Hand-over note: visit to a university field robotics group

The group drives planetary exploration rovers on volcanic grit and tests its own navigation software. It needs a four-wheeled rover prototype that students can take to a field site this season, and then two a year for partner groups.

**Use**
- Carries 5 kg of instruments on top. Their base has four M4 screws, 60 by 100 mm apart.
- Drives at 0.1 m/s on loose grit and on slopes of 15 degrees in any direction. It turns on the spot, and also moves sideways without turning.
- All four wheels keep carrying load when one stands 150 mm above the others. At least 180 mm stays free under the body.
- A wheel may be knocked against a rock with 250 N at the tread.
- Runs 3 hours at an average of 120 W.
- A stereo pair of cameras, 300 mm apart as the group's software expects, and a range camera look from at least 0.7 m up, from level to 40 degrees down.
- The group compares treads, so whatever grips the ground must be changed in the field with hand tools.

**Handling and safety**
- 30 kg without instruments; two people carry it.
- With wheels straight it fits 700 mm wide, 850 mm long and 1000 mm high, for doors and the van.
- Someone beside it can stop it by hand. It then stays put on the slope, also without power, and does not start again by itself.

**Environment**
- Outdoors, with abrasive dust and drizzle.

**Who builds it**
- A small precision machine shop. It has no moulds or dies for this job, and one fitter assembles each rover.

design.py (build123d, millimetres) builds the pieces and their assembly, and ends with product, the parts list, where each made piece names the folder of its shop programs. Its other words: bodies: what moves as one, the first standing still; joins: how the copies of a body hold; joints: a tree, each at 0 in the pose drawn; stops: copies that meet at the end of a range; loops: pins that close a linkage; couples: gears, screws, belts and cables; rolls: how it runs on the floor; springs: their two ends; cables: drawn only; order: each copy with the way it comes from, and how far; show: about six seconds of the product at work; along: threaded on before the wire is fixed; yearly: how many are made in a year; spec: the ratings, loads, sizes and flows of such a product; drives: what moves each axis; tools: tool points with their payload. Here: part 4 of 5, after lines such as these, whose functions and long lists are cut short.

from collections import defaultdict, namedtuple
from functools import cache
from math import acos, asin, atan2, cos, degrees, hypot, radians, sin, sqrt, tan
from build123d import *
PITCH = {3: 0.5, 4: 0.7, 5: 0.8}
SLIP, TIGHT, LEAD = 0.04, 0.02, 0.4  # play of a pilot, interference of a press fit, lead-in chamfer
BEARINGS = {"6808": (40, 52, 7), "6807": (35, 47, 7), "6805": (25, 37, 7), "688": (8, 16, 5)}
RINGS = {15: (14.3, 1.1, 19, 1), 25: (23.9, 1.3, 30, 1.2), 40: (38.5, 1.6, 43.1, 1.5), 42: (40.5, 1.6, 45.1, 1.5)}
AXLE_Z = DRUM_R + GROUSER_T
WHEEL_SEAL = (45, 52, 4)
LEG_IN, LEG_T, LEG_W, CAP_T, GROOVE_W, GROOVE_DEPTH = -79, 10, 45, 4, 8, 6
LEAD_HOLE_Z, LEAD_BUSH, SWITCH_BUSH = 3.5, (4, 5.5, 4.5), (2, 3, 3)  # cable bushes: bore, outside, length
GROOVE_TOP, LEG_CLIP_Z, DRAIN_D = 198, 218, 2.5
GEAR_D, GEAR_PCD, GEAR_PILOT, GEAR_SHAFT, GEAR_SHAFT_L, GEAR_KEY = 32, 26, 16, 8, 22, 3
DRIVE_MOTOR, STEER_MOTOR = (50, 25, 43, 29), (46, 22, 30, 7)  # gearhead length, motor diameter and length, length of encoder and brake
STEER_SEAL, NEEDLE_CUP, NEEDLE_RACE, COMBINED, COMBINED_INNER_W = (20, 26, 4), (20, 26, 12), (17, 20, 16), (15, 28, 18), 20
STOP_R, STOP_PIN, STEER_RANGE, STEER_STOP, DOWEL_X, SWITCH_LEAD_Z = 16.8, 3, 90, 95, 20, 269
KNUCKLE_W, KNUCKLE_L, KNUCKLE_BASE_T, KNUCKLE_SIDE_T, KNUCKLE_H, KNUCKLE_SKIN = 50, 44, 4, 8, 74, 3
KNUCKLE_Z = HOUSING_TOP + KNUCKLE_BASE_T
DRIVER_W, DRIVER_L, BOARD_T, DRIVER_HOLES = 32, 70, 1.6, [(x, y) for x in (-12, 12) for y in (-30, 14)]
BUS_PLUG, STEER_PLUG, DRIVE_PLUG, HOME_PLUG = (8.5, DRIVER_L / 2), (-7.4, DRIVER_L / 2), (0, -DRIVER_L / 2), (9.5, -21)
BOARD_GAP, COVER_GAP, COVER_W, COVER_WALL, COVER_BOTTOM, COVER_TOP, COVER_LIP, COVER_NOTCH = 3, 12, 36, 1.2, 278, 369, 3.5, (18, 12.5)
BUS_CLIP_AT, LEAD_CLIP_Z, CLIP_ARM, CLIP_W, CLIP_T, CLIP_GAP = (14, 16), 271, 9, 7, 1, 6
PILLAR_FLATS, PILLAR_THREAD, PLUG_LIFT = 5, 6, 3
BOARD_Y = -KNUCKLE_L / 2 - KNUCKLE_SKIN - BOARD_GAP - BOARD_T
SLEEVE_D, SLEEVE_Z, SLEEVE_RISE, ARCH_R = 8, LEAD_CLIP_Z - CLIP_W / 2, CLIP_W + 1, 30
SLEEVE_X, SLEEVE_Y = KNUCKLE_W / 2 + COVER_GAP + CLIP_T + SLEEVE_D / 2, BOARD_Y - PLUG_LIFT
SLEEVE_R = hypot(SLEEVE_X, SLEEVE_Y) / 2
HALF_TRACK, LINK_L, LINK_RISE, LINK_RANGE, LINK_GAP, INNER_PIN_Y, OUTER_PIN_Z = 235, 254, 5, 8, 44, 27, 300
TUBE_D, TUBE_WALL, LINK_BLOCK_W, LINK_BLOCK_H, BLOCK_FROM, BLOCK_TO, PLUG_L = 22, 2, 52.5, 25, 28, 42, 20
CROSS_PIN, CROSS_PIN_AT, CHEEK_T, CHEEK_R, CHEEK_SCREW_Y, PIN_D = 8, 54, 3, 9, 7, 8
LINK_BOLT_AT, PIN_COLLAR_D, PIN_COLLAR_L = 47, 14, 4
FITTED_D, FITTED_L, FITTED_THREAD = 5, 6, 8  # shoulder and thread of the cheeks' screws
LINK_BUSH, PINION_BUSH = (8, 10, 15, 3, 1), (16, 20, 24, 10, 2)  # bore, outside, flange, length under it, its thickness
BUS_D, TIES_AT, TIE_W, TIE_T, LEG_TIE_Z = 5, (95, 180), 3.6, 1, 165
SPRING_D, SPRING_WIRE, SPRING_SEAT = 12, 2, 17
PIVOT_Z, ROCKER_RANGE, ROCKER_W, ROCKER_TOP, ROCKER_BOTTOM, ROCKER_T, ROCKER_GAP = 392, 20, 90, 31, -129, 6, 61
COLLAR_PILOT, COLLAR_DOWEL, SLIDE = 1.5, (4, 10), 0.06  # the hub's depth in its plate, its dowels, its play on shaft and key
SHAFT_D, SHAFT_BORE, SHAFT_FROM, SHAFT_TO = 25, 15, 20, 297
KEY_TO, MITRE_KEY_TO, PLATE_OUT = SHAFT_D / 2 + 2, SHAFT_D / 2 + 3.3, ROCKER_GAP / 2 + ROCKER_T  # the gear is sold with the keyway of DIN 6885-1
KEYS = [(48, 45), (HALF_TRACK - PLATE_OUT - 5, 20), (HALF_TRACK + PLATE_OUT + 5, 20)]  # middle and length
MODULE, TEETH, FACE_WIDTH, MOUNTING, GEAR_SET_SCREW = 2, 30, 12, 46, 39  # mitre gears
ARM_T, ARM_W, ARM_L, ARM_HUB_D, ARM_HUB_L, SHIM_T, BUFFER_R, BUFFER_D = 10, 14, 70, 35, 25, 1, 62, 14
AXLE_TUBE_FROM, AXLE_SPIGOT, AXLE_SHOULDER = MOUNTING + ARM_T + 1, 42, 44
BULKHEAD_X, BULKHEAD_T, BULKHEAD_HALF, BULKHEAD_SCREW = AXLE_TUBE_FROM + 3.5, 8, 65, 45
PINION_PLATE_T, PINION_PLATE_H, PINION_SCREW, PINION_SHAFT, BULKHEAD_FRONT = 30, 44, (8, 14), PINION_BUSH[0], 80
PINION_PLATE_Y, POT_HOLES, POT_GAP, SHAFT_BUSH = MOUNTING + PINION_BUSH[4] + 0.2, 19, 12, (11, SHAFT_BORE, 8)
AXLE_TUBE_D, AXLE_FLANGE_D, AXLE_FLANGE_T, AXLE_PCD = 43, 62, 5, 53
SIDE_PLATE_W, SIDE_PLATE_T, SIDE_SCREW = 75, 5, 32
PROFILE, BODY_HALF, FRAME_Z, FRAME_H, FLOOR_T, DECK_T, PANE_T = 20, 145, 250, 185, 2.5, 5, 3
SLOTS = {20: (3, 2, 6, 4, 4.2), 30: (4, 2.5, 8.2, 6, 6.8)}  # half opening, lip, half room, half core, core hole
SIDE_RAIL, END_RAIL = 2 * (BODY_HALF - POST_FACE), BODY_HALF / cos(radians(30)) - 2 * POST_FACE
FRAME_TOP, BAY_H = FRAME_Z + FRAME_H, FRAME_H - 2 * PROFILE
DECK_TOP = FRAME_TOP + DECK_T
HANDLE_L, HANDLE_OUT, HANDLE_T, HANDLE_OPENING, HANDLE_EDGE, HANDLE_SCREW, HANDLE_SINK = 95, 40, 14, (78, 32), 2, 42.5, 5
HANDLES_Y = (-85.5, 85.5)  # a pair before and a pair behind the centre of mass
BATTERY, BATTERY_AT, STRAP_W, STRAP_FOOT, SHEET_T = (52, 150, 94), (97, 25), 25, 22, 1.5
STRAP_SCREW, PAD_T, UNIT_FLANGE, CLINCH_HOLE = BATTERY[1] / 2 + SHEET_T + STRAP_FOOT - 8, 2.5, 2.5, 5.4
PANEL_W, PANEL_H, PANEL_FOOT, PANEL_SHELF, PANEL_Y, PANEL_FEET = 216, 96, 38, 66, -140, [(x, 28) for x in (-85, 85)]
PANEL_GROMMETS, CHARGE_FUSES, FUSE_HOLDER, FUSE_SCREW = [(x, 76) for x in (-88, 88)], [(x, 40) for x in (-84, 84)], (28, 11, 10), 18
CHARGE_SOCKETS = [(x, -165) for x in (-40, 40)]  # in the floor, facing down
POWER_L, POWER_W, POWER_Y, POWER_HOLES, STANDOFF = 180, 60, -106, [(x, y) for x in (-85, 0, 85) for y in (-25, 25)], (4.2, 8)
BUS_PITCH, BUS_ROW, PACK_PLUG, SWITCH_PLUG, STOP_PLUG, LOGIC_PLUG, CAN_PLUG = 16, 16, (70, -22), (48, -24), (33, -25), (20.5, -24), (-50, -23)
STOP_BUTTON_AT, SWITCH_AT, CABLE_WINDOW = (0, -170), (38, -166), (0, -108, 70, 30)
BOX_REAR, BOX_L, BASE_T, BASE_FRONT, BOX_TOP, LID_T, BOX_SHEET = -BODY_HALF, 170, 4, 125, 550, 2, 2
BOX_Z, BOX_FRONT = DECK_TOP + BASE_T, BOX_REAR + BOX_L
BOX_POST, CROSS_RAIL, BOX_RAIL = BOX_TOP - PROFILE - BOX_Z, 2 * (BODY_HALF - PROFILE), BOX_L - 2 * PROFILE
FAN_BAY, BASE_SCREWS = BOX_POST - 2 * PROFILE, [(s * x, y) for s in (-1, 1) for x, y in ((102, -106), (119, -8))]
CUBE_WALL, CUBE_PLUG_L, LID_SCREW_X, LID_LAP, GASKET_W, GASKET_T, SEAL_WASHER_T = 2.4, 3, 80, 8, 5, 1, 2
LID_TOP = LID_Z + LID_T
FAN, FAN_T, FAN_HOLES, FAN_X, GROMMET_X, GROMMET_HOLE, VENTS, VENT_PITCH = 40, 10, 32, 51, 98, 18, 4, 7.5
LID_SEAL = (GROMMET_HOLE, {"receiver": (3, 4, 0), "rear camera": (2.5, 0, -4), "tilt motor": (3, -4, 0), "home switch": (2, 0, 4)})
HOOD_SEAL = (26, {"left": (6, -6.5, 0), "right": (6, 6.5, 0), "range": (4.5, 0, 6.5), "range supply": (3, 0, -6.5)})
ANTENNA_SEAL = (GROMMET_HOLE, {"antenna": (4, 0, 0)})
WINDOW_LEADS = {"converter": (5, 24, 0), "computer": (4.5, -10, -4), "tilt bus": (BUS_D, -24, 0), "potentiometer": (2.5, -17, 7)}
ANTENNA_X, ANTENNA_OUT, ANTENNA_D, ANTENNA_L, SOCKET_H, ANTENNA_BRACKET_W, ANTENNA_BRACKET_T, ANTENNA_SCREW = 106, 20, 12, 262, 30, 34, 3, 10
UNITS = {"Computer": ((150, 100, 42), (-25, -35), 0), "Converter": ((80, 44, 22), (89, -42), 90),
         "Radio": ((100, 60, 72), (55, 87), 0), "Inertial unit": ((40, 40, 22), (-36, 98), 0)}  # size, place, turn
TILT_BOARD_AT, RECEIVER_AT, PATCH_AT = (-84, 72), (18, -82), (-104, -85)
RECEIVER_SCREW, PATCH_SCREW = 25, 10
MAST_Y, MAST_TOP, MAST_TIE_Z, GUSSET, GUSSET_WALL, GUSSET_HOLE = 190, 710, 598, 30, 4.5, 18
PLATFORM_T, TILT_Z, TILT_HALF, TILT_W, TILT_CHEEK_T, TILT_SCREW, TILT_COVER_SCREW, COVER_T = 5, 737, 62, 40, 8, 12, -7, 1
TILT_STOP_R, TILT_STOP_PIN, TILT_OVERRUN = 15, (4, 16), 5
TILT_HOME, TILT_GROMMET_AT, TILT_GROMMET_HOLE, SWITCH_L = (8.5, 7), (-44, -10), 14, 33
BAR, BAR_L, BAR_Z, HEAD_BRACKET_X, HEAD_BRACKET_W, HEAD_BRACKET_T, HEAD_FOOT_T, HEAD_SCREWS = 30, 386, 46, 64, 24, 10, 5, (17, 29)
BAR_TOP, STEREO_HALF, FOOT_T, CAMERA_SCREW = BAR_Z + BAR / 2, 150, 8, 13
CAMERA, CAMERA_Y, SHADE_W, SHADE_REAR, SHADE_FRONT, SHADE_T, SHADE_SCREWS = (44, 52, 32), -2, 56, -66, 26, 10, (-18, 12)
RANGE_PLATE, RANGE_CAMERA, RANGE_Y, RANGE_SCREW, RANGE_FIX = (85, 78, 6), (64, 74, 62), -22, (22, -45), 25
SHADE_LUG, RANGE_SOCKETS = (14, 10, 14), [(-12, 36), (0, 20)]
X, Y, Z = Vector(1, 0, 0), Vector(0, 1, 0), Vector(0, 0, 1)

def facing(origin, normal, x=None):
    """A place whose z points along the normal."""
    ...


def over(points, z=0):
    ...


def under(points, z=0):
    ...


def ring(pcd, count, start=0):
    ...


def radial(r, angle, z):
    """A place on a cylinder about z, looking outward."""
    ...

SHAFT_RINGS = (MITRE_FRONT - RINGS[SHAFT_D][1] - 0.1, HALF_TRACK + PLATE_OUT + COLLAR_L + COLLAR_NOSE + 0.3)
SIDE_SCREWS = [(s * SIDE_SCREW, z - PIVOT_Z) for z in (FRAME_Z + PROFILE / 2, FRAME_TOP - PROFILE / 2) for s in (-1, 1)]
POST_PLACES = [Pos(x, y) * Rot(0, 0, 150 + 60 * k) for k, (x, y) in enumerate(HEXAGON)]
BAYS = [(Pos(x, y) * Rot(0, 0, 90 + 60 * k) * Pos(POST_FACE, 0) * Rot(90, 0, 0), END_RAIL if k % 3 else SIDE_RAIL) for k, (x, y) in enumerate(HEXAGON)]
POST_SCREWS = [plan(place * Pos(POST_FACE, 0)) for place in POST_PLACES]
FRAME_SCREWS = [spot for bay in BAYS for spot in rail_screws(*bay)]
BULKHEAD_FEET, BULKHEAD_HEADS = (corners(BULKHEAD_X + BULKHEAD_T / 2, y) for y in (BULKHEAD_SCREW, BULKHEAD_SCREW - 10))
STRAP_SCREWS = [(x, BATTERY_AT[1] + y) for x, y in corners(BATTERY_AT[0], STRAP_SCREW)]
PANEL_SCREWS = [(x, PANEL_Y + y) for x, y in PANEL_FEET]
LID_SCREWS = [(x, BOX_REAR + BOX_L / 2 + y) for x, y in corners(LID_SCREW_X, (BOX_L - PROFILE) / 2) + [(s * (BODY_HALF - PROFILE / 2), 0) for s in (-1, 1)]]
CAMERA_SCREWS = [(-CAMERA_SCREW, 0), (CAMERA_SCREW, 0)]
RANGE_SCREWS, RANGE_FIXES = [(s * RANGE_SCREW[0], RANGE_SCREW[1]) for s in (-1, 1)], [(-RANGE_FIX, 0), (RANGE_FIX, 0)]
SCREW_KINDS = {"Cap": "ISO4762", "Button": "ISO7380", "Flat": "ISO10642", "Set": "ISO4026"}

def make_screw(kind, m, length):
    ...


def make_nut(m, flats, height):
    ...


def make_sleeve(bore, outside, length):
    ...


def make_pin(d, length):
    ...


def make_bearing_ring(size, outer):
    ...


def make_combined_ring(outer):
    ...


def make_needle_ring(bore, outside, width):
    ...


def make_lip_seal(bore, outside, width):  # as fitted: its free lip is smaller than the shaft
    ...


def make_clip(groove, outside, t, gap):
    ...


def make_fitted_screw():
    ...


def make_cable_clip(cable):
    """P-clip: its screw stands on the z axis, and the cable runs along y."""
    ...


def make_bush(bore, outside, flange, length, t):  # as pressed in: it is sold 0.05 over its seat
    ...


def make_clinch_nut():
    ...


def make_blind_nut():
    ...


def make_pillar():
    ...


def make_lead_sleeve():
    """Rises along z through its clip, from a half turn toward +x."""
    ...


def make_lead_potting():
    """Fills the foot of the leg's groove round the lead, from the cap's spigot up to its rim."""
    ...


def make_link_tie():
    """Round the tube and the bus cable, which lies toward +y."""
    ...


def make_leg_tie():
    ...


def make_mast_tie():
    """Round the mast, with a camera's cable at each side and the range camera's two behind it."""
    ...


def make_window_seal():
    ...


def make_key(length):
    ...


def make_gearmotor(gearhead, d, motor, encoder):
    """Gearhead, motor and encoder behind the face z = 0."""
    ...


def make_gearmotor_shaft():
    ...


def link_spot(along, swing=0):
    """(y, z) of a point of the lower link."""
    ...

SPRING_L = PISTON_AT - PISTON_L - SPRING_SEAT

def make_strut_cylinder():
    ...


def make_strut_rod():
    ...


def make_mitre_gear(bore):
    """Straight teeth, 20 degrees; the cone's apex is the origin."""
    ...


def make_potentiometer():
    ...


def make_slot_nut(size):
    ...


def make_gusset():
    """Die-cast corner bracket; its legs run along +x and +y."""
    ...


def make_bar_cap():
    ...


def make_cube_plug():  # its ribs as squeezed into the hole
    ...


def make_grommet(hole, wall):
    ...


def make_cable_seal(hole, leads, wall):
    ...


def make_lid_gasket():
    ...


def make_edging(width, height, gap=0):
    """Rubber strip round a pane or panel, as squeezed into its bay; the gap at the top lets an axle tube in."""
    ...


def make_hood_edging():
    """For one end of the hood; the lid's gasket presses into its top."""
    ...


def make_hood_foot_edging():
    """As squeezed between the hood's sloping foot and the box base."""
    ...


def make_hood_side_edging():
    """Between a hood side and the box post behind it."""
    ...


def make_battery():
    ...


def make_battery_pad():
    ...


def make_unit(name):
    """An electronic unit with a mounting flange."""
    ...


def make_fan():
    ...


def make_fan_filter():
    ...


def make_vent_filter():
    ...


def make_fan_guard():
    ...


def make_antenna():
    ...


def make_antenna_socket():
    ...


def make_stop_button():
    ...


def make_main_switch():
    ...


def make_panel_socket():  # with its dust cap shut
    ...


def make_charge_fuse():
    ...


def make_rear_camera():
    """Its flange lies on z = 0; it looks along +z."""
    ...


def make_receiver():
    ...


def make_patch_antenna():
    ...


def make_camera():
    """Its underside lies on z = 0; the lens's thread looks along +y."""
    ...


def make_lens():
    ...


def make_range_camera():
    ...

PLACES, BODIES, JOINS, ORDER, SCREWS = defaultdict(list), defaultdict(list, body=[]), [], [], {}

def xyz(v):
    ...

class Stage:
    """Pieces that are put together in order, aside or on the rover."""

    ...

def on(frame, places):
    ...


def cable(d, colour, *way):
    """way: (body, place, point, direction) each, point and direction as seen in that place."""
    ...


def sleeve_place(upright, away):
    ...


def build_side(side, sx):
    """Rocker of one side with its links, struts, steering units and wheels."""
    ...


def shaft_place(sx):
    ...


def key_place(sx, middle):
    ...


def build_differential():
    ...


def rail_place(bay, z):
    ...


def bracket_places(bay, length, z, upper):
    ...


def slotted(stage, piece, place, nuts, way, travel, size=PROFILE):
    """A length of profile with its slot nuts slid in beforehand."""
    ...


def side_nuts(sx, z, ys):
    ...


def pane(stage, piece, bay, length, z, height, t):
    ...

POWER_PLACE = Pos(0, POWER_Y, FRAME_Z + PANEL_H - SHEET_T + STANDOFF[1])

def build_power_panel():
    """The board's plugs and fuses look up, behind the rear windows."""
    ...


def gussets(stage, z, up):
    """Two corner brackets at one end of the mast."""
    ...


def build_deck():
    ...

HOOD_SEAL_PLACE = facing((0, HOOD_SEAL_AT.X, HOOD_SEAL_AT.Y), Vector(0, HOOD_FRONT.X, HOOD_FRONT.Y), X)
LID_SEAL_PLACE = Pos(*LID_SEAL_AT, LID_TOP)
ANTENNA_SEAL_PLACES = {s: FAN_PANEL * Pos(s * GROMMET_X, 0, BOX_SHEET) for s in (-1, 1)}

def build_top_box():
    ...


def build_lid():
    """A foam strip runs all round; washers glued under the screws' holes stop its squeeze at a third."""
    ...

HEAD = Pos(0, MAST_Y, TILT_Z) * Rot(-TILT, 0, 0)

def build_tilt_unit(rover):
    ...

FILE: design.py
def build_rover():
    rover, sill, underside = Stage("rover", "body"), FRAME_Z + PROFILE, FRAME_Z - FLOOR_T
    rover.put("Floor", Pos(0, 0, underside))
    rover.many("Panel socket", under(CHARGE_SOCKETS, underside))
    rover.many("Panel nut M16", over(CHARGE_SOCKETS, FRAME_Z))
    rover.many("Corner post", on(Pos(0, 0, FRAME_Z), POST_PLACES))
    rover.screws("Button", 5, 12, under(POST_SCREWS, underside))
    for k, (bay, length) in enumerate(BAYS):
        if k % 3:
            rover.put("End rail", rail_place(bay, FRAME_Z), Z, 200)
        else:
            slotted(rover, "Side rail", rail_place(bay, FRAME_Z), side_nuts(1 if k == 0 else -1, FRAME_Z, (-SIDE_SCREW, SIDE_SCREW)), Z, 200)
        rover.many("Corner bracket", bracket_places(bay, length, sill, False), Z, 200)
    rover.screws("Button", 4, 30, under(FRAME_SCREWS, underside))
    rover.take(build_power_panel(), Z, 200)
    rover.screws("Button", 4, 8, under(PANEL_SCREWS, underside))
    for s in (-1, 1):
        bay = Pos(s * BATTERY_AT[0], BATTERY_AT[1], FRAME_Z)
        rover.put("Battery tray", bay * Rot(90, 0, 0), Z, 200)
        battery = rover.put("Battery", bay * Pos(0, 0, SHEET_T), 1, 200)
        rover.put("Battery pad", bay * Pos(0, 0, SHEET_T + BATTERY[2]), 1, 120, join=(battery, "glue"))
        rover.clinched("Battery strap", bay * facing((0, 0, SHEET_T), X, Y), on(bay, over([(0, -STRAP_SCREW), (0, STRAP_SCREW)], 2 * SHEET_T)), Z, 200)
    rover.screws("Button", 4, 8, under(STRAP_SCREWS, underside))  # undone from below, a pack comes out by the front window
    panes = [screw for bay in BAYS[::3] for screw in pane(rover, "Side window", *bay, sill, BAY_H, PANE_T)]
    differential, couples = build_differential()
    rover.take(differential, Z, 200)
    rover.screws("Button", 4, 10, under(BULKHEAD_FEET, underside))
    rover.take(build_deck(), Z, 60)
    rover.screws("Flat", 5, 16, over(POST_SCREWS, DECK_TOP))
    rover.screws("Flat", 4, 12, over(BULKHEAD_HEADS, DECK_TOP))
    gussets(rover, DECK_TOP, 1)
    rover.window_screws(panes)
    for s in (-1, 1):
        rover.screws("Cap", 4, 10, on(shaft_place(s), over(SIDE_SCREWS, BODY_HALF + SIDE_PLATE_T)))
        for handle in side_nuts(s, FRAME_TOP - PROFILE, HANDLES_Y):
            rover.put("Handle", handle, 1, 30)
            rover.screws("Cap", 4, 40, on(handle, over([(-HANDLE_SCREW, 0), (HANDLE_SCREW, 0)], HANDLE_OUT - HANDLE_SINK)))
    rover.take(build_top_box(), Z, 300)
    rover.screws("Button", 4, 8, over(BASE_SCREWS, BOX_Z))
    rover.take(build_lid(), Z, 60)
    rover.many("Sealing washer", over(LID_SCREWS, LID_TOP))
    rover.screws("Button", 4, 10, over(LID_SCREWS, LID_TOP + SEAL_WASHER_T), lock="nylon patch")  # they hold nothing but the lid
    build_tilt_unit(rover)
    rover.tie("Mast tie", Pos(0, MAST_Y, MAST_TIE_Z), "Mast-1")
    for side, sx, shaft in (("right", 1, "Pivot shaft-1"), ("left", -1, "Pivot shaft-2")):
        rover.many("Short key", [key_place(sx, middle) for middle, _ in KEYS[1:]], 1, 20, f"{side} rocker")
        stage, set_screws = build_side(side, sx)
        rover.take(stage, X * sx, 170)
        rover.put("Shaft circlip", shaft_place(sx) * Pos(0, 0, SHAFT_RINGS[1]), 1, 20, f"{side} rocker", (shaft, "snap"))
        rover.screws("Set", 5, 6, set_screws, f"{side} rocker")
    for k in (1, 2, 4, 5):
        rover.window_screws(pane(rover, "End window", *BAYS[k], sill, BAY_H, PANE_T))
    wire_body()
    ORDER.extend(rover.steps)
    return couples


# ---------------------------------------------------------------- cables

WORLD = Location()


def power_plug(at, way):
    return "body", POWER_PLACE, (*at, BOARD_T + 5), Z * way


def sealed(place, seal, lead):
    """Straight in through a cable seal."""
    return [("body", place, (*seal[1][lead][1:], z), -Z) for z in (3, -6)]

def wire_corner(corner, rocker, sx, sy, upright, steered):
    knuckle, leg, upper = f"{corner} knuckle", f"{corner} leg", f"{corner} upper link"
    lane, top = PIVOT_Z + 2.75 * sy, KNUCKLE_Z + KNUCKLE_H + KNUCKLE_SKIN
    plug = lambda at, way, lift=PLUG_LIFT: (knuckle, upright, (at[0], BOARD_Y - lift, KNUCKLE_Z + KNUCKLE_H / 2 + at[1]), way)
    along = lambda s, lift: (sx * HALF_TRACK, sy * link_spot(s)[0], link_spot(s)[1] + LINK_GAP + lift)
    cable(BUS_D, "orange plastic",
          power_plug((sx * BUS_PITCH * (1.5 + sy / 2), BUS_ROW), 1), ("body", WORLD, (sx * (13 + 4 * sy), -64, lane), (-0.4 * sx, 1, 0)),
          ("body", WORLD, (sx * 4, -22, lane), Y), (rocker, WORLD, (sx * (SHAFT_FROM + 2), 0, lane), X * sx), (rocker, WORLD, (sx * SHAFT_TO, 0, lane), X * sx),
          (rocker, WORLD, (sx * (SHAFT_TO + 18), sy * 10, PIVOT_Z - 24), -Z), (rocker, WORLD, (sx * (HALF_TRACK + 50), sy * 48, 340), (-sx, sy, 0)),
          *[(upper, WORLD, along(s, (TUBE_D + BUS_D) / 2), (0, sy, tan(radians(LINK_RISE)))) for s in TIES_AT], (upper, WORLD, along(208, 21), (0, sy, 0.2)),
          *[(knuckle, upright, (BUS_CLIP_AT[0], y, top + CLIP_T + BUS_D / 2), -Y) for y in (BUS_CLIP_AT[1] + CLIP_W / 2, -14)], plug((BUS_PLUG[0], BUS_PLUG[1] - 6), -Z, 5))
    cable(3, "red plastic", (knuckle, upright, (-4, -9, top + 3.5), (-0.4, -1, 0)), plug((STEER_PLUG[0], STEER_PLUG[1] - 2), -Z))
    cable(2, "orange plastic", (knuckle, upright, (0, -STOP_R - 1.5, SWITCH_LEAD_Z), -Y), (knuckle, upright, (0, -KNUCKLE_L / 2 - 1, SWITCH_LEAD_Z), -Y),
          (knuckle, upright, (6, BOARD_Y - 6.5, COVER_BOTTOM), Z), plug(HOME_PLUG, Z, 7))
    # A clip grips each end of the drive lead's free 150 mm and points it upward: it stands as an arch over the crank, clear of the tread, and reaches a quarter turn each way
    away, clip, arch = sx * sy, LEG_IN - CLIP_GAP - CLIP_T - LEAD_BUSH[0] / 2, SLEEVE_Z + SLEEVE_RISE
    bend = [(knuckle, sleeve_place(upright, away) * Pos(SLEEVE_R, 0) * Rot(0, turn, 0), (SLEEVE_R, 0, 0), -Z) for turn in range(0, 181, 45)]
    cable(LEAD_BUSH[0], "light grey plastic", plug(DRIVE_PLUG, -Z), *bend, (knuckle, steered, (-SLEEVE_X, 0, arch), Z),
          (knuckle, steered, (-SLEEVE_X - ARCH_R, away * CLIP_ARM / 3, arch + ARCH_R), -X), (leg, steered, (-SLEEVE_X - 2 * ARCH_R, away * CLIP_ARM * 2 / 3, arch), -Z),
          *[(leg, steered, (clip, away * CLIP_ARM, LEG_CLIP_Z + s * CLIP_W / 2), -Z) for s in (1, -1)], (leg, steered, (LEG_IN - 2, 0, GROOVE_TOP - 12), (0.4, 0, -1)),
          *[(leg, steered, (LEG_IN + LEAD_HOLE_Z, 0, z), -Z) for z in (LEG_TIE_Z + TIE_W, AXLE_Z + DRIVE_MOTOR[1] / 2 - 1)])


def wire_body():
    body = lambda *way: [("body", WORLD, point, direction) for point, direction in way]
    head = lambda *way: [("head", HEAD, point, direction) for point, direction in way]
    tilt_board = lambda at, way: ((TILT_BOARD_AT[0] + at[0], TILT_BOARD_AT[1] + at[1], BOX_Z + BOARD_GAP + BOARD_T + PLUG_LIFT), way)
    past_board = lambda at, y, z, way: ((TILT_BOARD_AT[0] + at[0], TILT_BOARD_AT[1] + at[1] + y, BOX_Z + z), way)
    window = lambda lead: [((WINDOW_LEADS[lead][1], CABLE_WINDOW[1] + WINDOW_LEADS[lead][2], z), Z) for z in (DECK_TOP, BOX_Z + 2)]
    computer = lambda x, sy, z=12, plug=0: ((x, UNITS["Computer"][1][1] + sy * (UNITS["Computer"][0][1] / 2 + plug), BOX_Z + z), Y * -sy)
    (radio_l, radio_w, _), (radio_x, radio_y), _ = UNITS["Radio"]

    def down_the_mast(lead, x, y, socket):
        """Through the tie, round a drip loop, up through the hood's seal and to a socket of the computer."""
        entry = (HOOD_SEAL_PLACE * Pos(*HOOD_SEAL[1][lead][1:])).position
        return [*body(*[((x, MAST_Y + y, z), -Z) for z in (MAST_TIE_Z + TIE_W, entry.Z + 11)], (((2 * x + entry.X) / 3, entry.Y + 17, entry.Z - 7), ((entry.X - x) / 25, -1, 0))),
                *sealed(HOOD_SEAL_PLACE, HOOD_SEAL, lead),
                *body(((1.5 * entry.X - 20, 102, entry.Z + 10), (-0.6, -1, -0.1)), computer(socket[0], 1, socket[1], 25), computer(socket[0], 1, socket[1]))]

    for s in (-1, 1):
        cable(6, "red plastic", *body(((s * 78, -36, FRAME_Z + SHEET_T + BATTERY[2]), Z), ((s * 77, -84, 400), -Y)), power_plug((s * PACK_PLUG[0], PACK_PLUG[1]), -1))
        (socket_x, socket_y), (fuse_x, fuse_z), (grommet_x, grommet_z) = CHARGE_SOCKETS[1], CHARGE_FUSES[1], PANEL_GROMMETS[1]
        cable(4, "black rubber", *body(((s * socket_x, socket_y, FRAME_Z - FLOOR_T + 14), Z), ((s * (fuse_x - FUSE_HOLDER[0] / 2), PANEL_Y - 6.5, FRAME_Z + fuse_z), X * s)))
        cable(4, "black rubber", *body(((s * (fuse_x + 9), PANEL_Y - FUSE_HOLDER[2], FRAME_Z + fuse_z), -Y), ((s * (fuse_x + 12), PANEL_Y - 23, FRAME_Z + fuse_z + 16), Z),
                                       ((s * grommet_x, PANEL_Y - 2, FRAME_Z + grommet_z), Y), ((s * 105, BATTERY_AT[1] - BATTERY[1] / 2, FRAME_Z + 60), Y)))
        cable(4, "black rubber", *body(((s * ANTENNA_X, BOX_REAR - ANTENNA_OUT, BOX_TOP - 11), -Z), ((s * (ANTENNA_X + 1), BOX_REAR - ANTENNA_OUT, 492), -Z)),
              *sealed(ANTENNA_SEAL_PLACES[s], ANTENNA_SEAL, "antenna"), *body(((s * 88, -80, 505), Y), ((radio_x + s * 25, radio_y - radio_w / 2, 504), Y)))
        cable(2, "red plastic", *body(((s * (FAN_X - FAN / 2), BOX_REAR + FAN_T, BOX_Z + 32), (-s, 1, 0)), ((56 + s * 3, -104, BOX_Z + 32), (1, 0.4, -0.3)), ((80 + s * 3, -82, BOX_Z + 14), Y)))
        roof = BAR_TOP + FOOT_T + CAMERA[2]
        cable(6, "white plastic", *head(((s * STEREO_HALF, CAMERA_Y - CAMERA[1] / 2 - 8, roof - CAMERA[2] / 2 + 4), (0, -1, 0.3)),
                                        *[((s * STEREO_HALF, SHADE_REAR + 1 + k * SHADE_LUG[1] / 2, roof), -Y) for k in (1, -1)], ((s * (STEREO_HALF - 4), -90, roof - 24), (-0.2 * s, 0.2, -1))),
              *body(((s * 72, MAST_Y - 40, 695), (-s, 0.2, -1.1))), *down_the_mast("right" if s > 0 else "left", s * (PROFILE / 2 + 3), -7, (s * 16 - 42, 26)))
    for d, start, plug in ((3, (*STOP_BUTTON_AT, DECK_TOP - 32), STOP_PLUG), (4.5, (*SWITCH_AT, DECK_TOP - 24), SWITCH_PLUG)):
        cable(d, "black rubber", *body((start, -Z)), power_plug(plug, -1))
    cable(5, "red plastic", power_plug(LOGIC_PLUG, 1), *body(*window("converter"), ((60, -108, BOX_Z + 18), X), ((89, -82, BOX_Z + 12), Y)))
    cable(4, "red plastic", *body(((89, -2, BOX_Z + 12), Y), ((60, 46, BOX_Z + 12), -X), computer(34, 1)))
    cable(4.5, "black rubber", power_plug(CAN_PLUG, 1), *body(*window("computer"), computer(-10, -1, 22)))
    cable(BUS_D, "orange plastic", power_plug((0, BUS_ROW), 1), *body(*window("tilt bus"), ((-60, -100, 495), (-1, 1, 0.3)), ((-84, 20, 495), Y), ((-78, 106, BOX_Z + 42), Y),
                                                                      past_board(BUS_PLUG, 18, 24, -Z), tilt_board(BUS_PLUG, -Y)))
    cable(2.5, "black rubber", *body(((0, PINION_PLATE_Y + PINION_PLATE_T + POT_GAP + 15, PIVOT_Z), Y), ((0, 124, 352), -Z), ((0, 60, 300), -Y), ((-41, -67, 348), Z), ((-40, -76, 402), (0.3, -0.5, 1)),
                                    *window("potentiometer"), ((-50, -92, 498), (-1, 1, 0.3)), ((-80, 0, 498), Y), past_board(DRIVE_PLUG, -11, 20, -Z), tilt_board(DRIVE_PLUG, Y)))
    cable(4, "black rubber", *body(*[((radio_x - radio_l / 2 - plug, radio_y - 18, BOX_Z + 12), -X) for plug in (0, 20)], computer(-30, 1, 10, 30), computer(-30, 1, 10)))
    cable(3, "black rubber", *body(((-50, UNITS["Inertial unit"][1][1] - 20, BOX_Z + 10), -Y), computer(-62, 1, 10, 25), computer(-62, 1, 10)))
    lid = lambda lead: sealed(LID_SEAL_PLACE, LID_SEAL, lead)
    to_computer = lambda lead: [*lid(lead), ("body", LID_SEAL_PLACE, (*LID_SEAL[1][lead][1:], BOX_Z + UNITS["Computer"][0][2] - LID_TOP), -Z)]
    cable(3, "black rubber", *body(((RECEIVER_AT[0], RECEIVER_AT[1] + 52, LID_TOP + 10), Y), ((-40, -14, LID_TOP + 18), -X)), *to_computer("receiver"))
    cable(2.5, "black rubber", *body(((PATCH_AT[0] + 18, PATCH_AT[1], LID_TOP + 6), X), ((RECEIVER_AT[0] - 27, PATCH_AT[1], LID_TOP + 8), X)))
    cable(2.5, "black rubber", *body(((0, BOX_REAR - 20, BOX_TOP), Z), ((-22, -125, LID_TOP + 8), (-0.3, 1, 0)), ((-68, -48, LID_TOP + 18), (-0.4, 1, 0))), *to_computer("rear camera"))
    x, z = TILT_GROMMET_AT[0], TILT_Z + TILT_GROMMET_AT[1]
    to_lid = lambda dx: [((x + dx, MAST_Y - TILT_W / 2 - 2, z), -Y), ((dx - 40, 120, 680), (0, -0.5, -1)), ((dx - 52, 60, 650), (-0.2, -1, -0.7)), ((dx - 74, -6, 592), (-0.3, -0.7, -1))]
    cable(3, "red plastic", *body(((-29, MAST_Y, TILT_Z - 5), -X), *to_lid(-1)), *lid("tilt motor"),
          *body(((-94, 25, 514), (-0.2, 1, -0.2)), past_board(STEER_PLUG, 14, 22, -Z), tilt_board(STEER_PLUG, -Y)))
    cable(2, "black rubber", *head(((SWITCH_L - TILT_HALF - 3, -TILT_HOME[0], TILT_HOME[1] - 1.5), (-0.5, 0, -1))), *body(*to_lid(1.6)), *lid("home switch"),
          *body(((-76, 16, 510), (0, 1, -0.6)), past_board(HOME_PLUG, 0, 11, -Z)))
    data, supply = (((x, RANGE_Y - RANGE_CAMERA[1] / 2 - 10, BAR_TOP + RANGE_PLATE[2] + z), -Y) for x, z in RANGE_SOCKETS)
    cable(4.5, "black rubber", *head(data, ((16, -96, 60), (0.4, 0.2, -1))), *body(((22, MAST_Y - 45, 700), (-0.1, 0.2, -1))), *down_the_mast("range", 3.5, -PROFILE / 2 - 2.25, (-42, 26)))
    cable(3, "white plastic", *head(supply, ((-14, -88, 62), (0, 0.2, -1))), *body(((28, MAST_Y - 36, 722), (1, 0.3, -0.7)), ((42, MAST_Y - 28, 690), (-0.3, 0.1, -1))),
          *down_the_mast("range supply", -3.5, -PROFILE / 2 - 1.5, (-46, 10)))


# ---------------------------------------------------------------- parts list

COUPLES = build_rover()

AL, SHEET, EXTRUDED, STAINLESS = "aluminium 6061-T6", "aluminium 5052-H32", "aluminium 6063-T6", "stainless steel 303"
SILVER, BLACK, BRONZE, WHITE, SAND, TINT = "aluminium", "black anodised", "#5a4f47 anodised", "white paint", "#d6cbae plastic", "#7a4a46 clear"
MADE = {
    "Drum": (AL, SILVER), "Left grouser": ("PA12", SAND), "Right grouser": ("PA12", SAND), "Inner disc": (AL, SILVER), "Outer disc": (AL, SILVER),
    "Wheel hub": ("aluminium 7075-T6", SILVER), "Bearing retainer": (SHEET, SILVER), "Drive housing": (AL, SILVER), "Leg cap": (AL, SILVER), "Leg": (AL, SILVER),
    "Crank": (AL, SILVER), "Steering shaft": ("stainless steel 420", "stainless steel"), "Steering housing": (AL, SILVER),
    "Clamp ring": (AL, SILVER), "Knuckle base": (AL, SILVER), "Knuckle side": (AL, SILVER), "Knuckle top": (SHEET, SILVER), "Knuckle back": (SHEET, SILVER),
    "Board cover": ("PA12", "white plastic"), "Driver board": ("FR4", "green"), "Link tube": (AL, BRONZE), "Link block": (AL, SILVER), "Link cheek": (AL, SILVER),
    "Trunnion": (STAINLESS, "stainless steel"), "Link axle": (STAINLESS, "stainless steel"), "Strut axle": (STAINLESS, "stainless steel"),
    "Strut stud": (STAINLESS, "stainless steel"), "Rocker plate": (AL, SILVER), "Rocker hub": (AL, BLACK), "Pivot shaft": ("aluminium 7075-T6", "#8f8270 anodised"),
    "Axle tube": (AL, BLACK), "Axle spacer": (AL, SILVER), "Side plate": (AL, BLACK), "Bulkhead": (AL, SILVER), "Stop arm": ("aluminium 7075-T6", SILVER), "Stop rod": (STAINLESS, "stainless steel"),
    "Pinion plate": (AL, SILVER), "Pinion shaft": (STAINLESS, "stainless steel"), "Corner post": (AL, SILVER), "Side rail": (EXTRUDED, SILVER),
    "End rail": (EXTRUDED, SILVER), "Corner bracket": (AL, SILVER), "Floor": (SHEET, SILVER), "Deck": (SHEET, SILVER), "End window": ("acrylic", TINT),
    "Side window": ("acrylic", TINT), "Handle": (AL, BLACK), "Battery tray": (SHEET, SILVER), "Battery strap": (SHEET, SILVER), "Power panel": (SHEET, SILVER), "Power board": ("FR4", "green"),
    "Box base": (SHEET, SILVER), "Box post": (EXTRUDED, SILVER), "Box cross rail": (EXTRUDED, SILVER), "Box side rail": (EXTRUDED, SILVER),
    "Corner cube": (AL, "#6b6a66 anodised"), "Lid": (SHEET, SILVER), "Fan panel": (SHEET, "#dfe6e2 paint"), "Box panel": (SHEET, WHITE), "Hood side": ("acrylic", TINT),
    "Hood": ("acrylic", TINT), "Hood block": (AL, SILVER), "Antenna bracket": (SHEET, SILVER), "Mast": (EXTRUDED, SILVER), "Platform": (AL, SILVER),
    "Motor cheek": (AL, SILVER), "Idler cheek": (AL, SILVER), "Tilt cover": (SHEET, "#c9d178 paint"), "Idler pin": (STAINLESS, "stainless steel"),
    "Head bracket": (AL, SILVER), "Camera bar": (EXTRUDED, SILVER), "Camera foot": (AL, BLACK), "Camera shade": ("PA12", "white plastic"), "Range plate": (AL, SILVER),
    "Panel keeper": (SHEET, SILVER),
}


def folder(piece):
    return piece.lower().replace(" ", "_")


def threads(m, places, depth, male=False, pitch=None):
    return [{"male": male, "d": m, "pitch": pitch or PITCH[m], "from": xyz(p.position), "to": xyz((p * Pos(0, 0, -depth)).position)} for p in places]


def bought(name, shape, finish=None, grams=None, **more):
    return shape, {"bought": name, **({"finish": finish} if finish else {}), **({"grams": grams} if grams else {}), **more}


def gearmotor(name, label, sizes, grams):
    return {f"{name} gearmotor": bought(label, lambda: make_gearmotor(*sizes), "blackened steel", grams, threads=threads(3, over(ring(GEAR_PCD, 4)), 7)),
            f"{name} gearmotor shaft": bought(label, make_gearmotor_shaft, "steel", 15)}


def bearing(size):
    label = f"BEARING {size}" if size[:3] != "680" or size == "6805" else "sealed ball bearing {} 2RS, {} x {} x {}".format(size, *BEARINGS[size])
    return {f"Bearing {size} {part}": bought(label, lambda outer=outer: make_bearing_ring(size, outer), "steel") for outer, part in enumerate(("inner", "outer"))}


def spacer(length):
    return bought(f"aluminium spacer 3.2 x 5 x {length}", lambda: make_sleeve(3.2, 5, length), SILVER, material=AL)


def slot_nut(size):
    lip, core = SLOTS[size][1], SLOTS[size][3]
    return bought(f"T-slot nut M4 for slot {2 * SLOTS[size][0]}", lambda: make_slot_nut(size), "stainless steel", threads=threads(4, [Pos(0, 0, -lip / 2)], size / 2 - core - 1 - lip / 2))


def grommet(hole, wall):
    return bought(f"rubber grommet for hole {hole}, wall {wall}", lambda: make_grommet(hole, wall), "black rubber", material="rubber EPDM")


def cable_seal(seal, wall):
    label = f"slit rubber grommet, {len(seal[1])}-way, hole {seal[0]}, wall {wall}"
    return bought(label, lambda: make_cable_seal(*seal, wall), "black rubber", material="rubber EPDM")


def retaining_ring(shaft, gap):
    groove, _, outside, t = RINGS[shaft]
    label = f"circlip DIN 471 {shaft}" if shaft <= SHAFT_D else f"snap ring SW {shaft}, a circlip without lugs"
    return bought(label, lambda: make_clip(groove, outside, t, gap), "blackened steel", material="spring steel", flexible=True)


SLOW_MOTOR = "DC gear motor 32 mm, 24 V 14 W, 850:1, 8 Nm, 12 Nm at peak, with encoder, suppressed"
# As drawn a strut pushes with 120 N; 110 N carry the body, 135 N with the payload. At the wheel that is 1.7 N/mm
STRUT = "coil spring strut 15-6 with oil damper and end buffers, stroke 33, 7.2 N/mm, 5 to 243 N"
POT = "potentiometer 10k, 22 mm, with flange"
BOUGHT = {
    **{name: bought(f"{SCREW_KINDS[kind]} M{m}x{length}{grade}", lambda size=(kind, m, length): make_screw(*size), "zinc steel" if grade else "stainless steel")
       for name, (kind, m, length, grade) in SCREWS.items()},
    **{piece: entry for size in BEARINGS for piece, entry in bearing(size).items()},
    **{f"Bearing 5902 {part}": bought("combined needle and ball bearing NKIB 5902, 15 x 28 x 20, greased", lambda outer=outer: make_combined_ring(outer), "steel", grams)
       for outer, (part, grams) in enumerate((("inner", 20), ("outer", 32)))},
    "Needle bearing": bought("drawn cup needle bearing HK 2012, 20 x 26 x 12, greased", lambda: make_needle_ring(NEEDLE_CUP[0] + SLIP, *NEEDLE_CUP[1:]), "steel", 14),
    "Needle race": bought("hardened and ground inner ring IR 17 x 20 x 16 for a needle bearing", lambda: make_needle_ring(*NEEDLE_RACE), "steel", material="bearing steel 100Cr6"),
    **gearmotor("Drive", "DC gear motor 32 mm, 24 V 20 W, 531:1, 8 Nm, 12 Nm at peak, with encoder and spring-applied brake 0.1 Nm, suppressed", DRIVE_MOTOR, 390),
    **gearmotor("Steering", SLOW_MOTOR, STEER_MOTOR, 280), **gearmotor("Tilt", SLOW_MOTOR, STEER_MOTOR, 280),
    "Nut M3": bought("ISO4032 M3", lambda: make_nut(3, 5.5, 2.4)),
    "Fitted screw, thread lock": bought("low-head shoulder screw 5 x 6, M4", make_fitted_screw, "stainless steel", material="stainless steel 304",
                                        threads=threads(4, [Pos(0, 0, -FITTED_L)], FITTED_THREAD, True)),
    **{f"Panel nut M{m}": bought(f"panel nut M{m}x{pitch}", lambda m=m: make_nut(m, m + 3, 3), "chrome", threads=threads(m, [Pos(0, 0, 3)], 3, pitch=pitch))
       for m, pitch in ((10, 0.75), (12, 0.75), (16, 1))},
    "Slot nut 20": slot_nut(PROFILE), "Slot nut 30": slot_nut(BAR),
    "Short spacer": spacer(BOARD_GAP), "Long spacer": spacer(COVER_GAP), "Clip spacer": spacer(CLIP_GAP),
    "Standoff": bought(f"STANDOFF M3x{STANDOFF[1]}", lambda: make_sleeve(3, *STANDOFF), "stainless steel"),
    "Short standoff": bought(f"STANDOFF M3x{KNUCKLE_SKIN + BOARD_GAP}", lambda: make_sleeve(3, STANDOFF[0], KNUCKLE_SKIN + BOARD_GAP), "stainless steel"),
    "Pillar, thread lock": bought(f"hexagon spacer M3 x {COVER_GAP}, male and female", make_pillar, "stainless steel", material=STAINLESS,
                                  threads=threads(3, [WORLD], PILLAR_THREAD, True) + threads(3, [Pos(0, 0, COVER_GAP)], PILLAR_THREAD + 1)),
    **{piece: bought(f"black aluminium spacer {bore} x {PIN_COLLAR_D} x {PIN_COLLAR_L}", lambda bore=bore: make_sleeve(bore, PIN_COLLAR_D, PIN_COLLAR_L), BLACK, material=AL)
       for piece, bore in (("Axle collar", 4.3), ("Trunnion collar", 5.3))},
    "Grommet 1": grommet(TILT_GROMMET_HOLE, COVER_T), "Grommet 1.5": grommet(GROMMET_HOLE, SHEET_T),
    "Lid seal": cable_seal(LID_SEAL, LID_T), "Hood seal": cable_seal(HOOD_SEAL, PANE_T), "Antenna seal": cable_seal(ANTENNA_SEAL, BOX_SHEET),
    "Lead sleeve": bought("slit rubber tube 4 x 8, cut to 92", make_lead_sleeve, "black rubber", material="rubber EPDM"),
    "Lead potting": bought("neutral-cure silicone sealant", make_lead_potting, "black rubber", material="silicone"),
    "Lid gasket": bought("self-adhesive closed-cell foam strip 5 x 1.5, cut to 910 in all", make_lid_gasket, "black rubber", material="foam"),
    **{f"{piece} edging": bought(f"self-adhesive cellular rubber strip 3 x {t}, cut to {length}", shape, "black rubber", material="rubber EPDM")
       for piece, t, length, shape in (("End window", 2, 570, lambda: make_edging(END_RAIL, BAY_H)), ("Side window", 2, 765, lambda: make_edging(SIDE_RAIL, BAY_H, AXLE_TUBE_D + 5)),
                                       ("Box panel", 2, 422, lambda: make_edging(BOX_RAIL, BOX_POST)), ("Fan panel", 2, 582, lambda: make_edging(CROSS_RAIL, FAN_BAY)),
                                       ("Hood", 2, 251, make_hood_edging), ("Hood foot", 4, 284, make_hood_foot_edging), ("Hood side", 2, 106, make_hood_side_edging))},
    **{piece: bought(f"cable P-clip for {d} mm, weatherproof", lambda d=d: make_cable_clip(d), "black plastic", material="PA6")
       for piece, d in (("Bus clip", BUS_D), ("Lead clip", LEAD_BUSH[0]), ("Sleeve clip", SLEEVE_D))},
    # Cable bushes and the window's seal as squeezed into their holes
    **{piece: bought("slit rubber cable bush {} x {} x {}".format(*sizes), lambda sizes=sizes: make_sleeve(*sizes), "black rubber", material="rubber EPDM")
       for piece, sizes in (("Lead bush", LEAD_BUSH), ("Switch bush", SWITCH_BUSH), ("Shaft bush", SHAFT_BUSH))},
    "Window seal": bought("slit rubber membrane grommet, 4-way, for an opening 70 x 30", make_window_seal, "black rubber", material="rubber EPDM"),
    **{piece: bought("cable tie 3.6 x 140, weatherproof", shape, "black plastic", material="PA6", flexible=True)
       for piece, shape in (("Link tie", make_link_tie), ("Leg tie", make_leg_tie), ("Mast tie", make_mast_tie))},
    "Clinch nut": bought("CLINCH M4", make_clinch_nut, "stainless steel"),
    "Blind clinch nut": bought("self-clinching blind nut M4, closed end", make_blind_nut, "stainless steel", material=STAINLESS, threads=threads(4, under([(0, 0)], -1.4), 8.4)),
    "Sealing washer": bought("stainless washer with bonded EPDM face 4.3 x 12 x 2", lambda: make_sleeve(4.3, 12, SEAL_WASHER_T), "stainless steel", 1, material="stainless steel 304"),
    "Wide washer": bought("washer ISO 7093 4.3 x 12 x 1", lambda: make_sleeve(4.3, 12, 1), "stainless steel", material="stainless steel 304"),
    "Battery pad": bought("self-adhesive rubber strip 25 x 3, cut to 140", make_battery_pad, "black rubber", material="rubber EPDM"),
    "Wheel seal": bought("lip seal G 45 x 52 x 4", lambda: make_lip_seal(*WHEEL_SEAL), "black rubber", material="rubber NBR"),
    "Steering seal": bought("lip seal G 20 x 26 x 4", lambda: make_lip_seal(*STEER_SEAL), "black rubber", material="rubber NBR"),
    "Wheel circlip": retaining_ring(40, 5), "Axle ring": retaining_ring(AXLE_SPIGOT, 5), "Steering circlip": retaining_ring(15, 3), "Shaft circlip": retaining_ring(SHAFT_D, 4),
    "Tilt stop pin": bought("hardened dowel pin ISO 8734 4 m6 x 16", lambda: make_pin(*TILT_STOP_PIN), "stainless steel", material="stainless steel 420"),
    "E-clip": bought("DIN6799 7", lambda: make_clip(7, 14, 0.9, 5.84), "stainless steel"),
    "Stop pin": bought("hardened dowel pin ISO 8734 3 m6 x 12", lambda: make_pin(STOP_PIN, 12), "stainless steel", material="stainless steel 420"),
    "Dowel": bought("ISO2338 3x10", lambda: make_pin(3, 10)), "Hub dowel": bought("ISO2338 4x10", lambda: make_pin(*COLLAR_DOWEL)),
    "Cross pin": bought("ISO2338 8x22", lambda: make_pin(CROSS_PIN, TUBE_D)), "Home magnet": bought("MAGNET 4x3", lambda: make_pin(4, 3)),
    "Home switch": bought("Hall home switch 3 x 33, 3 to 24 V, side lead", lambda: make_pin(3, SWITCH_L), "stainless steel", 1),
    "Link bush": bought("flanged plain bush 8 x 10 x 4", lambda: make_bush(*LINK_BUSH), "dark grey plastic", material="PA6-GF30"),
    "Pinion bush": bought("flanged sintered bronze bush 16 x 20 x 12", lambda: make_bush(*PINION_BUSH), "bronze", material="sintered bronze"),
    "Long key": bought("parallel key DIN 6885-3 8 x 5 x 45", lambda: make_key(KEYS[0][1]), "steel"),
    "Short key": bought("parallel key DIN 6885-3 8 x 5 x 20", lambda: make_key(KEYS[1][1]), "steel"),
    "Shim": bought("shim ring 25 x 30 x 1", lambda: make_sleeve(SHAFT_D, 30, 1), "steel"),
    "Buffer": bought("rubber tube 8 x 14, cut to 120", lambda: make_sleeve(PIN_D, BUFFER_D, 2 * BULKHEAD_X - 1), "black rubber", material="rubber NR"),
    "Strut cylinder": bought(STRUT, make_strut_cylinder, "black paint", 60), "Strut rod": bought(STRUT, make_strut_rod, "chrome", 40),
    "Strut spring": bought(STRUT, lambda: make_sleeve(SPRING_D - 2 * SPRING_WIRE, SPRING_D, SPRING_L), "steel", 19, material="spring steel"),
    **{piece: bought(f"mitre gear module 2, 30 teeth, bore {bore}", lambda bore=bore: make_mitre_gear(bore), "blackened steel", material="steel C45",
                     threads=threads(5, [radial(22, 90, GEAR_SET_SCREW)], 22 - max(bore / 2, MITRE_KEY_TO * (bore == SHAFT_D)))) for piece, bore in (("Side gear", SHAFT_D), ("Pinion", PINION_SHAFT))},
    "Potentiometer": bought(POT, make_potentiometer, "blue plastic", 20), "Potentiometer shaft": bought(POT, lambda: make_pin(6, 19.9), "steel", 4),
    "Gusset": bought("die-cast corner bracket 30 x 30 for 20 profile", make_gusset, SILVER, 14),
    "Bar cap": bought("end cap for 30 x 30 profile", make_bar_cap, "light grey plastic", 3, material="PA6"),
    "Cube plug": bought("cover plug for hole 10", make_cube_plug, "#6b6a66 plastic", material="PA6"),
    "Charge fuse": bought("blade fuse 5 A 58 V in a covered holder", make_charge_fuse, "black plastic", 8),
    "Battery": bought("lithium-ion battery 25.2 V 8 Ah, with protection and thermistor", make_battery, "dark blue plastic", 1300),
    "Computer": bought("embedded computer 12 V 25 W with CAN, Ethernet, USB, and two isolated digital inputs and outputs each", lambda: make_unit("Computer"), BLACK, 650),
    "Converter": bought("DC-DC converter 24 V to 12 V 60 W", lambda: make_unit("Converter"), SILVER, 160),
    "Radio": bought("wireless bridge 2.4 GHz 12 V 5 W with two external antenna ports", lambda: make_unit("Radio"), "white plastic", 280),
    "Inertial unit": bought("inertial sensor unit, USB 5 V", lambda: make_unit("Inertial unit"), "orange plastic", 50),
    "Fan": bought("fan 40 x 40 x 10, 12 V 1 W", make_fan, "black plastic", 15), "Fan guard": bought("wire fan guard 40", make_fan_guard, "chrome", 4),
    "Fan filter": bought("fan filter 40, frame with a water-repellent mat", make_fan_filter, "black plastic", 3),
    "Vent filter": bought("water-repellent air filter mat 3 thick, self-adhesive rim, 40 x 36", make_vent_filter, "black plastic", 1),
    "Antenna": bought("rod antenna 2.4 GHz, 50 ohm", make_antenna, "black plastic", 45, threads=threads(8, under([(0, 0)]), 9, pitch=0.75)),
    "Antenna socket": bought("antenna bulkhead socket 50 ohm", make_antenna_socket, "chrome", 25,
                             threads=threads(10, [WORLD], 10, True, 0.75) + threads(8, [Pos(0, 0, SOCKET_H + 8)], 8, True, 0.75)),
    "Stop button": bought("emergency stop button 16 mm, latching, 30 V 3 A", make_stop_button, "#e8432e plastic", 25, threads=threads(16, [WORLD], 12, True, 1)),
    "Main switch": bought("sealed toggle switch 30 V 10 A", make_main_switch, "#2f7a62 plastic", 15, threads=threads(12, [WORLD], 10, True, 0.75)),
    "Panel socket": bought("sealed charging socket 16 mm with dust cap, 30 V 5 A", make_panel_socket, "black plastic", 12, threads=threads(16, [WORLD], 9, True, 1)),
    "Rear camera": bought("rear camera, USB 5 V", make_rear_camera, "light grey plastic", 50),
    "Satellite receiver": bought("handheld satellite receiver, USB 5 V", make_receiver, "grey plastic", 140, threads=threads(3, under([(0, -RECEIVER_SCREW), (0, RECEIVER_SCREW)]), 7)),
    "Patch antenna": bought("satellite patch antenna", make_patch_antenna, "white plastic", 35, threads=threads(3, under([(0, -PATCH_SCREW), (0, PATCH_SCREW)]), 7)),
    "Camera": bought("network camera 12 V 3 W", make_camera, "light grey paint", 110,
                     threads=threads(4, under(CAMERA_SCREWS), 8) + threads(3, over([(0, y) for y in SHADE_SCREWS], CAMERA[2]), 6)
                     + threads(25, [facing((0, CAMERA_Y + CAMERA[1] / 2, CAMERA[2] / 2), Y)], 5, pitch=0.75)),
    "Lens": bought("camera lens 6 mm", make_lens, "black plastic", 45, threads=threads(25, [WORLD], 4, True, 0.75)),
    "Range camera": bought("time-of-flight range camera 12 V 8 W", make_range_camera, "#e8553c paint", 430, threads=threads(4, under([(x, y - RANGE_Y) for x, y in RANGE_SCREWS]), 8)),
}


def copies(piece):
    shape = globals()["make_" + folder(piece)]() if piece in MADE else BOUGHT[piece][0]()
    return [place * shape for place in PLACES[piece]]


if __name__ == "__main__":
    assembly = Compound(children=[
        *copies("Drum"),  # Drum
        *copies("Left grouser"),  # Left grouser
        *copies("Right grouser"),  # Right grouser
        *copies("Inner disc"),  # Inner disc
        *copies("Outer disc"),  # Outer disc
        *copies("Wheel hub"),  # Wheel hub
        *copies("Bearing retainer"),  # Bearing retainer
        *copies("Drive housing"),  # Drive housing
        *copies("Leg cap"),  # Leg cap
        *copies("Leg"),  # Leg
        *copies("Crank"),  # Crank
        *copies("Steering shaft"),  # Steering shaft
        *copies("Steering housing"),  # Steering housing
        *copies("Clamp ring"),  # Clamp ring
        *copies("Knuckle base"),  # Knuckle base
        *copies("Knuckle side"),  # Knuckle side
        *copies("Knuckle top"),  # Knuckle top
        *copies("Knuckle back"),  # Knuckle back
        *copies("Board cover"),  # Board cover
        *copies("Driver board"),  # Driver board
        *copies("Link tube"),  # Link tube
        *copies("Link block"),  # Link block
        *copies("Link cheek"),  # Link cheek
        *copies("Trunnion"),  # Trunnion
        *copies("Link axle"),  # Link axle
        *copies("Strut axle"),  # Strut axle
        *copies("Strut stud"),  # Strut stud
        *copies("Rocker plate"),  # Rocker plate
        *copies("Rocker hub"),  # Rocker hub
        *copies("Pivot shaft"),  # Pivot shaft
        *copies("Axle tube"),  # Axle tube
        *copies("Axle spacer"),  # Axle spacer
        *copies("Side plate"),  # Side plate
        *copies("Bulkhead"),  # Bulkhead
        *copies("Stop arm"),  # Stop arm
        *copies("Stop rod"),  # Stop rod
        *copies("Pinion plate"),  # Pinion plate
        *copies("Pinion shaft"),  # Pinion shaft
        *copies("Corner post"),  # Corner post
        *copies("Side rail"),  # Side rail
        *copies("End rail"),  # End rail
        *copies("Corner bracket"),  # Corner bracket
        *copies("Floor"),  # Floor
        *copies("Deck"),  # Deck
        *copies("End window"),  # End window
        *copies("Side window"),  # Side window
        *copies("Handle"),  # Handle
        *copies("Battery tray"),  # Battery tray
        *copies("Battery strap"),  # Battery strap
        *copies("Power panel"),  # Power panel
        *copies("Power board"),  # Power board
        *copies("Box base"),  # Box base
        *copies("Box post"),  # Box post
        *copies("Box cross rail"),  # Box cross rail
        *copies("Box side rail"),  # Box side rail
        *copies("Corner cube"),  # Corner cube
        *copies("Lid"),  # Lid
        *copies("Fan panel"),  # Fan panel
        *copies("Box panel"),  # Box panel
        *copies("Hood side"),  # Hood side
        *copies("Hood"),  # Hood
        *copies("Hood block"),  # Hood block
        *copies("Antenna bracket"),  # Antenna bracket
        *copies("Mast"),  # Mast
        *copies("Platform"),  # Platform
        *copies("Motor cheek"),  # Motor cheek
        *copies("Idler cheek"),  # Idler cheek
        *copies("Tilt cover"),  # Tilt cover
        *copies("Idler pin"),  # Idler pin
        *copies("Head bracket"),  # Head bracket
        *copies("Camera bar"),  # Camera bar
        *copies("Camera foot"),  # Camera foot
        *copies("Camera shade"),  # Camera shade
        *copies("Range plate"),  # Range plate
        *copies("Panel keeper"),  # Panel keeper
        *copies("Antenna"),  # Antenna
        *copies("Antenna seal"),  # Antenna seal
        *copies("Antenna socket"),  # Antenna socket
        *copies("Axle collar"),  # Axle collar
        *copies("Axle ring"),  # Axle ring
        *copies("Bar cap"),  # Bar cap
        *copies("Battery"),  # Battery
        *copies("Battery pad"),  # Battery pad
        *copies("Bearing 5902 inner"),  # Bearing 5902 inner
        *copies("Bearing 5902 outer"),  # Bearing 5902 outer
        *copies("Bearing 6805 inner"),  # Bearing 6805 inner
        *copies("Bearing 6805 outer"),  # Bearing 6805 outer
        *copies("Bearing 6807 inner"),  # Bearing 6807 inner
        *copies("Bearing 6807 outer"),  # Bearing 6807 outer
        *copies("Bearing 6808 inner"),  # Bearing 6808 inner
        *copies("Bearing 6808 outer"),  # Bearing 6808 outer
        *copies("Bearing 688 inner"),  # Bearing 688 inner
        *copies("Bearing 688 outer"),  # Bearing 688 outer
        *copies("Blind clinch nut"),  # Blind clinch nut
        *copies("Box panel edging"),  # Box panel edging
        *copies("Buffer"),  # Buffer
        *copies("Bus clip"),  # Bus clip
        *copies("Button screw M3x14, thread lock"),  # Button screw M3x14, thread lock
        *copies("Button screw M3x20, thread lock"),  # Button screw M3x20, thread lock
        *copies("Button screw M3x6, nylon patch"),  # Button screw M3x6, nylon patch
        *copies("Button screw M3x6, thread lock"),  # Button screw M3x6, thread lock
        *copies("Button screw M3x8, thread lock"),  # Button screw M3x8, thread lock
        *copies("Button screw M4x10, nylon patch"),  # Button screw M4x10, nylon patch
        *copies("Button screw M4x10, thread lock"),  # Button screw M4x10, thread lock
        *copies("Button screw M4x12, thread lock"),  # Button screw M4x12, thread lock
        *copies("Button screw M4x30, thread lock"),  # Button screw M4x30, thread lock
        *copies("Button screw M4x8, thread lock"),  # Button screw M4x8, thread lock
        *copies("Button screw M5x12, thread lock"),  # Button screw M5x12, thread lock
        *copies("Camera"),  # Camera
        *copies("Cap screw M3x12, thread lock"),  # Cap screw M3x12, thread lock
        *copies("Cap screw M3x30, thread lock"),  # Cap screw M3x30, thread lock

        *copies("Cap screw M3x8, thread lock"),  # Cap screw M3x8, thread lock
        *copies("Cap screw M4x10, thread lock"),  # Cap screw M4x10, thread lock
        *copies("Cap screw M4x12, thread lock"),  # Cap screw M4x12, thread lock
        *copies("Cap screw M4x16, thread lock"),  # Cap screw M4x16, thread lock
        *copies("Cap screw M4x20, thread lock"),  # Cap screw M4x20, thread lock
        *copies("Cap screw M4x25, thread lock"),  # Cap screw M4x25, thread lock
        *copies("Cap screw M4x35, thread lock"),  # Cap screw M4x35, thread lock
        *copies("Cap screw M4x40, thread lock"),  # Cap screw M4x40, thread lock
        *copies("Cap screw M4x65, thread lock"),  # Cap screw M4x65, thread lock
        *copies("Cap screw M5x16, thread lock"),  # Cap screw M5x16, thread lock
        *copies("Cap screw M5x20 10.9 zinc flake, thread lock"),  # Cap screw M5x20 10.9 zinc flake, thread lock
        *copies("Charge fuse"),  # Charge fuse
        *copies("Clinch nut"),  # Clinch nut
        *copies("Clip spacer"),  # Clip spacer
        *copies("Computer"),  # Computer
        *copies("Converter"),  # Converter
        *copies("Cross pin"),  # Cross pin
        *copies("Cube plug"),  # Cube plug
        *copies("Dowel"),  # Dowel
        *copies("Drive gearmotor"),  # Drive gearmotor
        *copies("Drive gearmotor shaft"),  # Drive gearmotor shaft
        *copies("E-clip"),  # E-clip
        *copies("End window edging"),  # End window edging
        *copies("Fan"),  # Fan
        *copies("Fan filter"),  # Fan filter
        *copies("Fan guard"),  # Fan guard
        *copies("Fan panel edging"),  # Fan panel edging
        *copies("Fitted screw, thread lock"),  # Fitted screw, thread lock
        *copies("Flat screw M3x10, thread lock"),  # Flat screw M3x10, thread lock
        *copies("Flat screw M3x14, thread lock"),  # Flat screw M3x14, thread lock
        *copies("Flat screw M3x20, thread lock"),  # Flat screw M3x20, thread lock
        *copies("Flat screw M4x12, thread lock"),  # Flat screw M4x12, thread lock
        *copies("Flat screw M4x30, thread lock"),  # Flat screw M4x30, thread lock
        *copies("Flat screw M5x16, thread lock"),  # Flat screw M5x16, thread lock
        *copies("Grommet 1"),  # Grommet 1
        *copies("Grommet 1.5"),  # Grommet 1.5
        *copies("Gusset"),  # Gusset
        *copies("Home magnet"),  # Home magnet
        *copies("Home switch"),  # Home switch
        *copies("Hood seal"),  # Hood seal
        *copies("Hood edging"),  # Hood edging
        *copies("Hood foot edging"),  # Hood foot edging
        *copies("Hood side edging"),  # Hood side edging
        *copies("Hub dowel"),  # Hub dowel
        *copies("Inertial unit"),  # Inertial unit
        *copies("Lead bush"),  # Lead bush
        *copies("Lead clip"),  # Lead clip
        *copies("Lead potting"),  # Lead potting
        *copies("Lead sleeve"),  # Lead sleeve
        *copies("Leg tie"),  # Leg tie
        *copies("Lens"),  # Lens
        *copies("Lid gasket"),  # Lid gasket
        *copies("Lid seal"),  # Lid seal
        *copies("Link bush"),  # Link bush
        *copies("Link tie"),  # Link tie
        *copies("Long key"),  # Long key
        *copies("Long spacer"),  # Long spacer
        *copies("Main switch"),  # Main switch
        *copies("Mast tie"),  # Mast tie
        *copies("Needle bearing"),  # Needle bearing
        *copies("Needle race"),  # Needle race
        *copies("Nut M3"),  # Nut M3
        *copies("Panel nut M10"),  # Panel nut M10
        *copies("Panel nut M12"),  # Panel nut M12
        *copies("Panel nut M16"),  # Panel nut M16
        *copies("Panel socket"),  # Panel socket
        *copies("Patch antenna"),  # Patch antenna
        *copies("Pillar, thread lock"),  # Pillar, thread lock
        *copies("Pinion"),  # Pinion
        *copies("Pinion bush"),  # Pinion bush
        *copies("Potentiometer"),  # Potentiometer
        *copies("Potentiometer shaft"),  # Potentiometer shaft
        *copies("Radio"),  # Radio
        *copies("Range camera"),  # Range camera
        *copies("Rear camera"),  # Rear camera
        *copies("Satellite receiver"),  # Satellite receiver
        *copies("Sealing washer"),  # Sealing washer
        *copies("Set screw M3x6, thread lock"),  # Set screw M3x6, thread lock
        *copies("Set screw M4x8, thread lock"),  # Set screw M4x8, thread lock
        *copies("Set screw M5x12, thread lock"),  # Set screw M5x12, thread lock
        *copies("Set screw M5x6, thread lock"),  # Set screw M5x6, thread lock
        *copies("Shaft bush"),  # Shaft bush
        *copies("Shaft circlip"),  # Shaft circlip
        *copies("Shim"),  # Shim
        *copies("Short key"),  # Short key
        *copies("Short spacer"),  # Short spacer
        *copies("Short standoff"),  # Short standoff
        *copies("Side gear"),  # Side gear
        *copies("Side window edging"),  # Side window edging
        *copies("Sleeve clip"),  # Sleeve clip
        *copies("Slot nut 20"),  # Slot nut 20
        *copies("Slot nut 30"),  # Slot nut 30
        *copies("Standoff"),  # Standoff
        *copies("Steering circlip"),  # Steering circlip
        *copies("Steering gearmotor"),  # Steering gearmotor
        *copies("Steering gearmotor shaft"),  # Steering gearmotor shaft
        *copies("Steering seal"),  # Steering seal
        *copies("Stop button"),  # Stop button
        *copies("Stop pin"),  # Stop pin
        *copies("Strut cylinder"),  # Strut cylinder
        *copies("Strut rod"),  # Strut rod
        *copies("Strut spring"),  # Strut spring
        *copies("Switch bush"),  # Switch bush
        *copies("Tilt gearmotor"),  # Tilt gearmotor
        *copies("Tilt gearmotor shaft"),  # Tilt gearmotor shaft
        *copies("Tilt stop pin"),  # Tilt stop pin
        *copies("Trunnion collar"),  # Trunnion collar
        *copies("Vent filter"),  # Vent filter
        *copies("Wheel circlip"),  # Wheel circlip
        *copies("Wheel seal"),  # Wheel seal
        *copies("Wide washer"),  # Wide washer
        *copies("Window seal"),  # Window seal
    ])
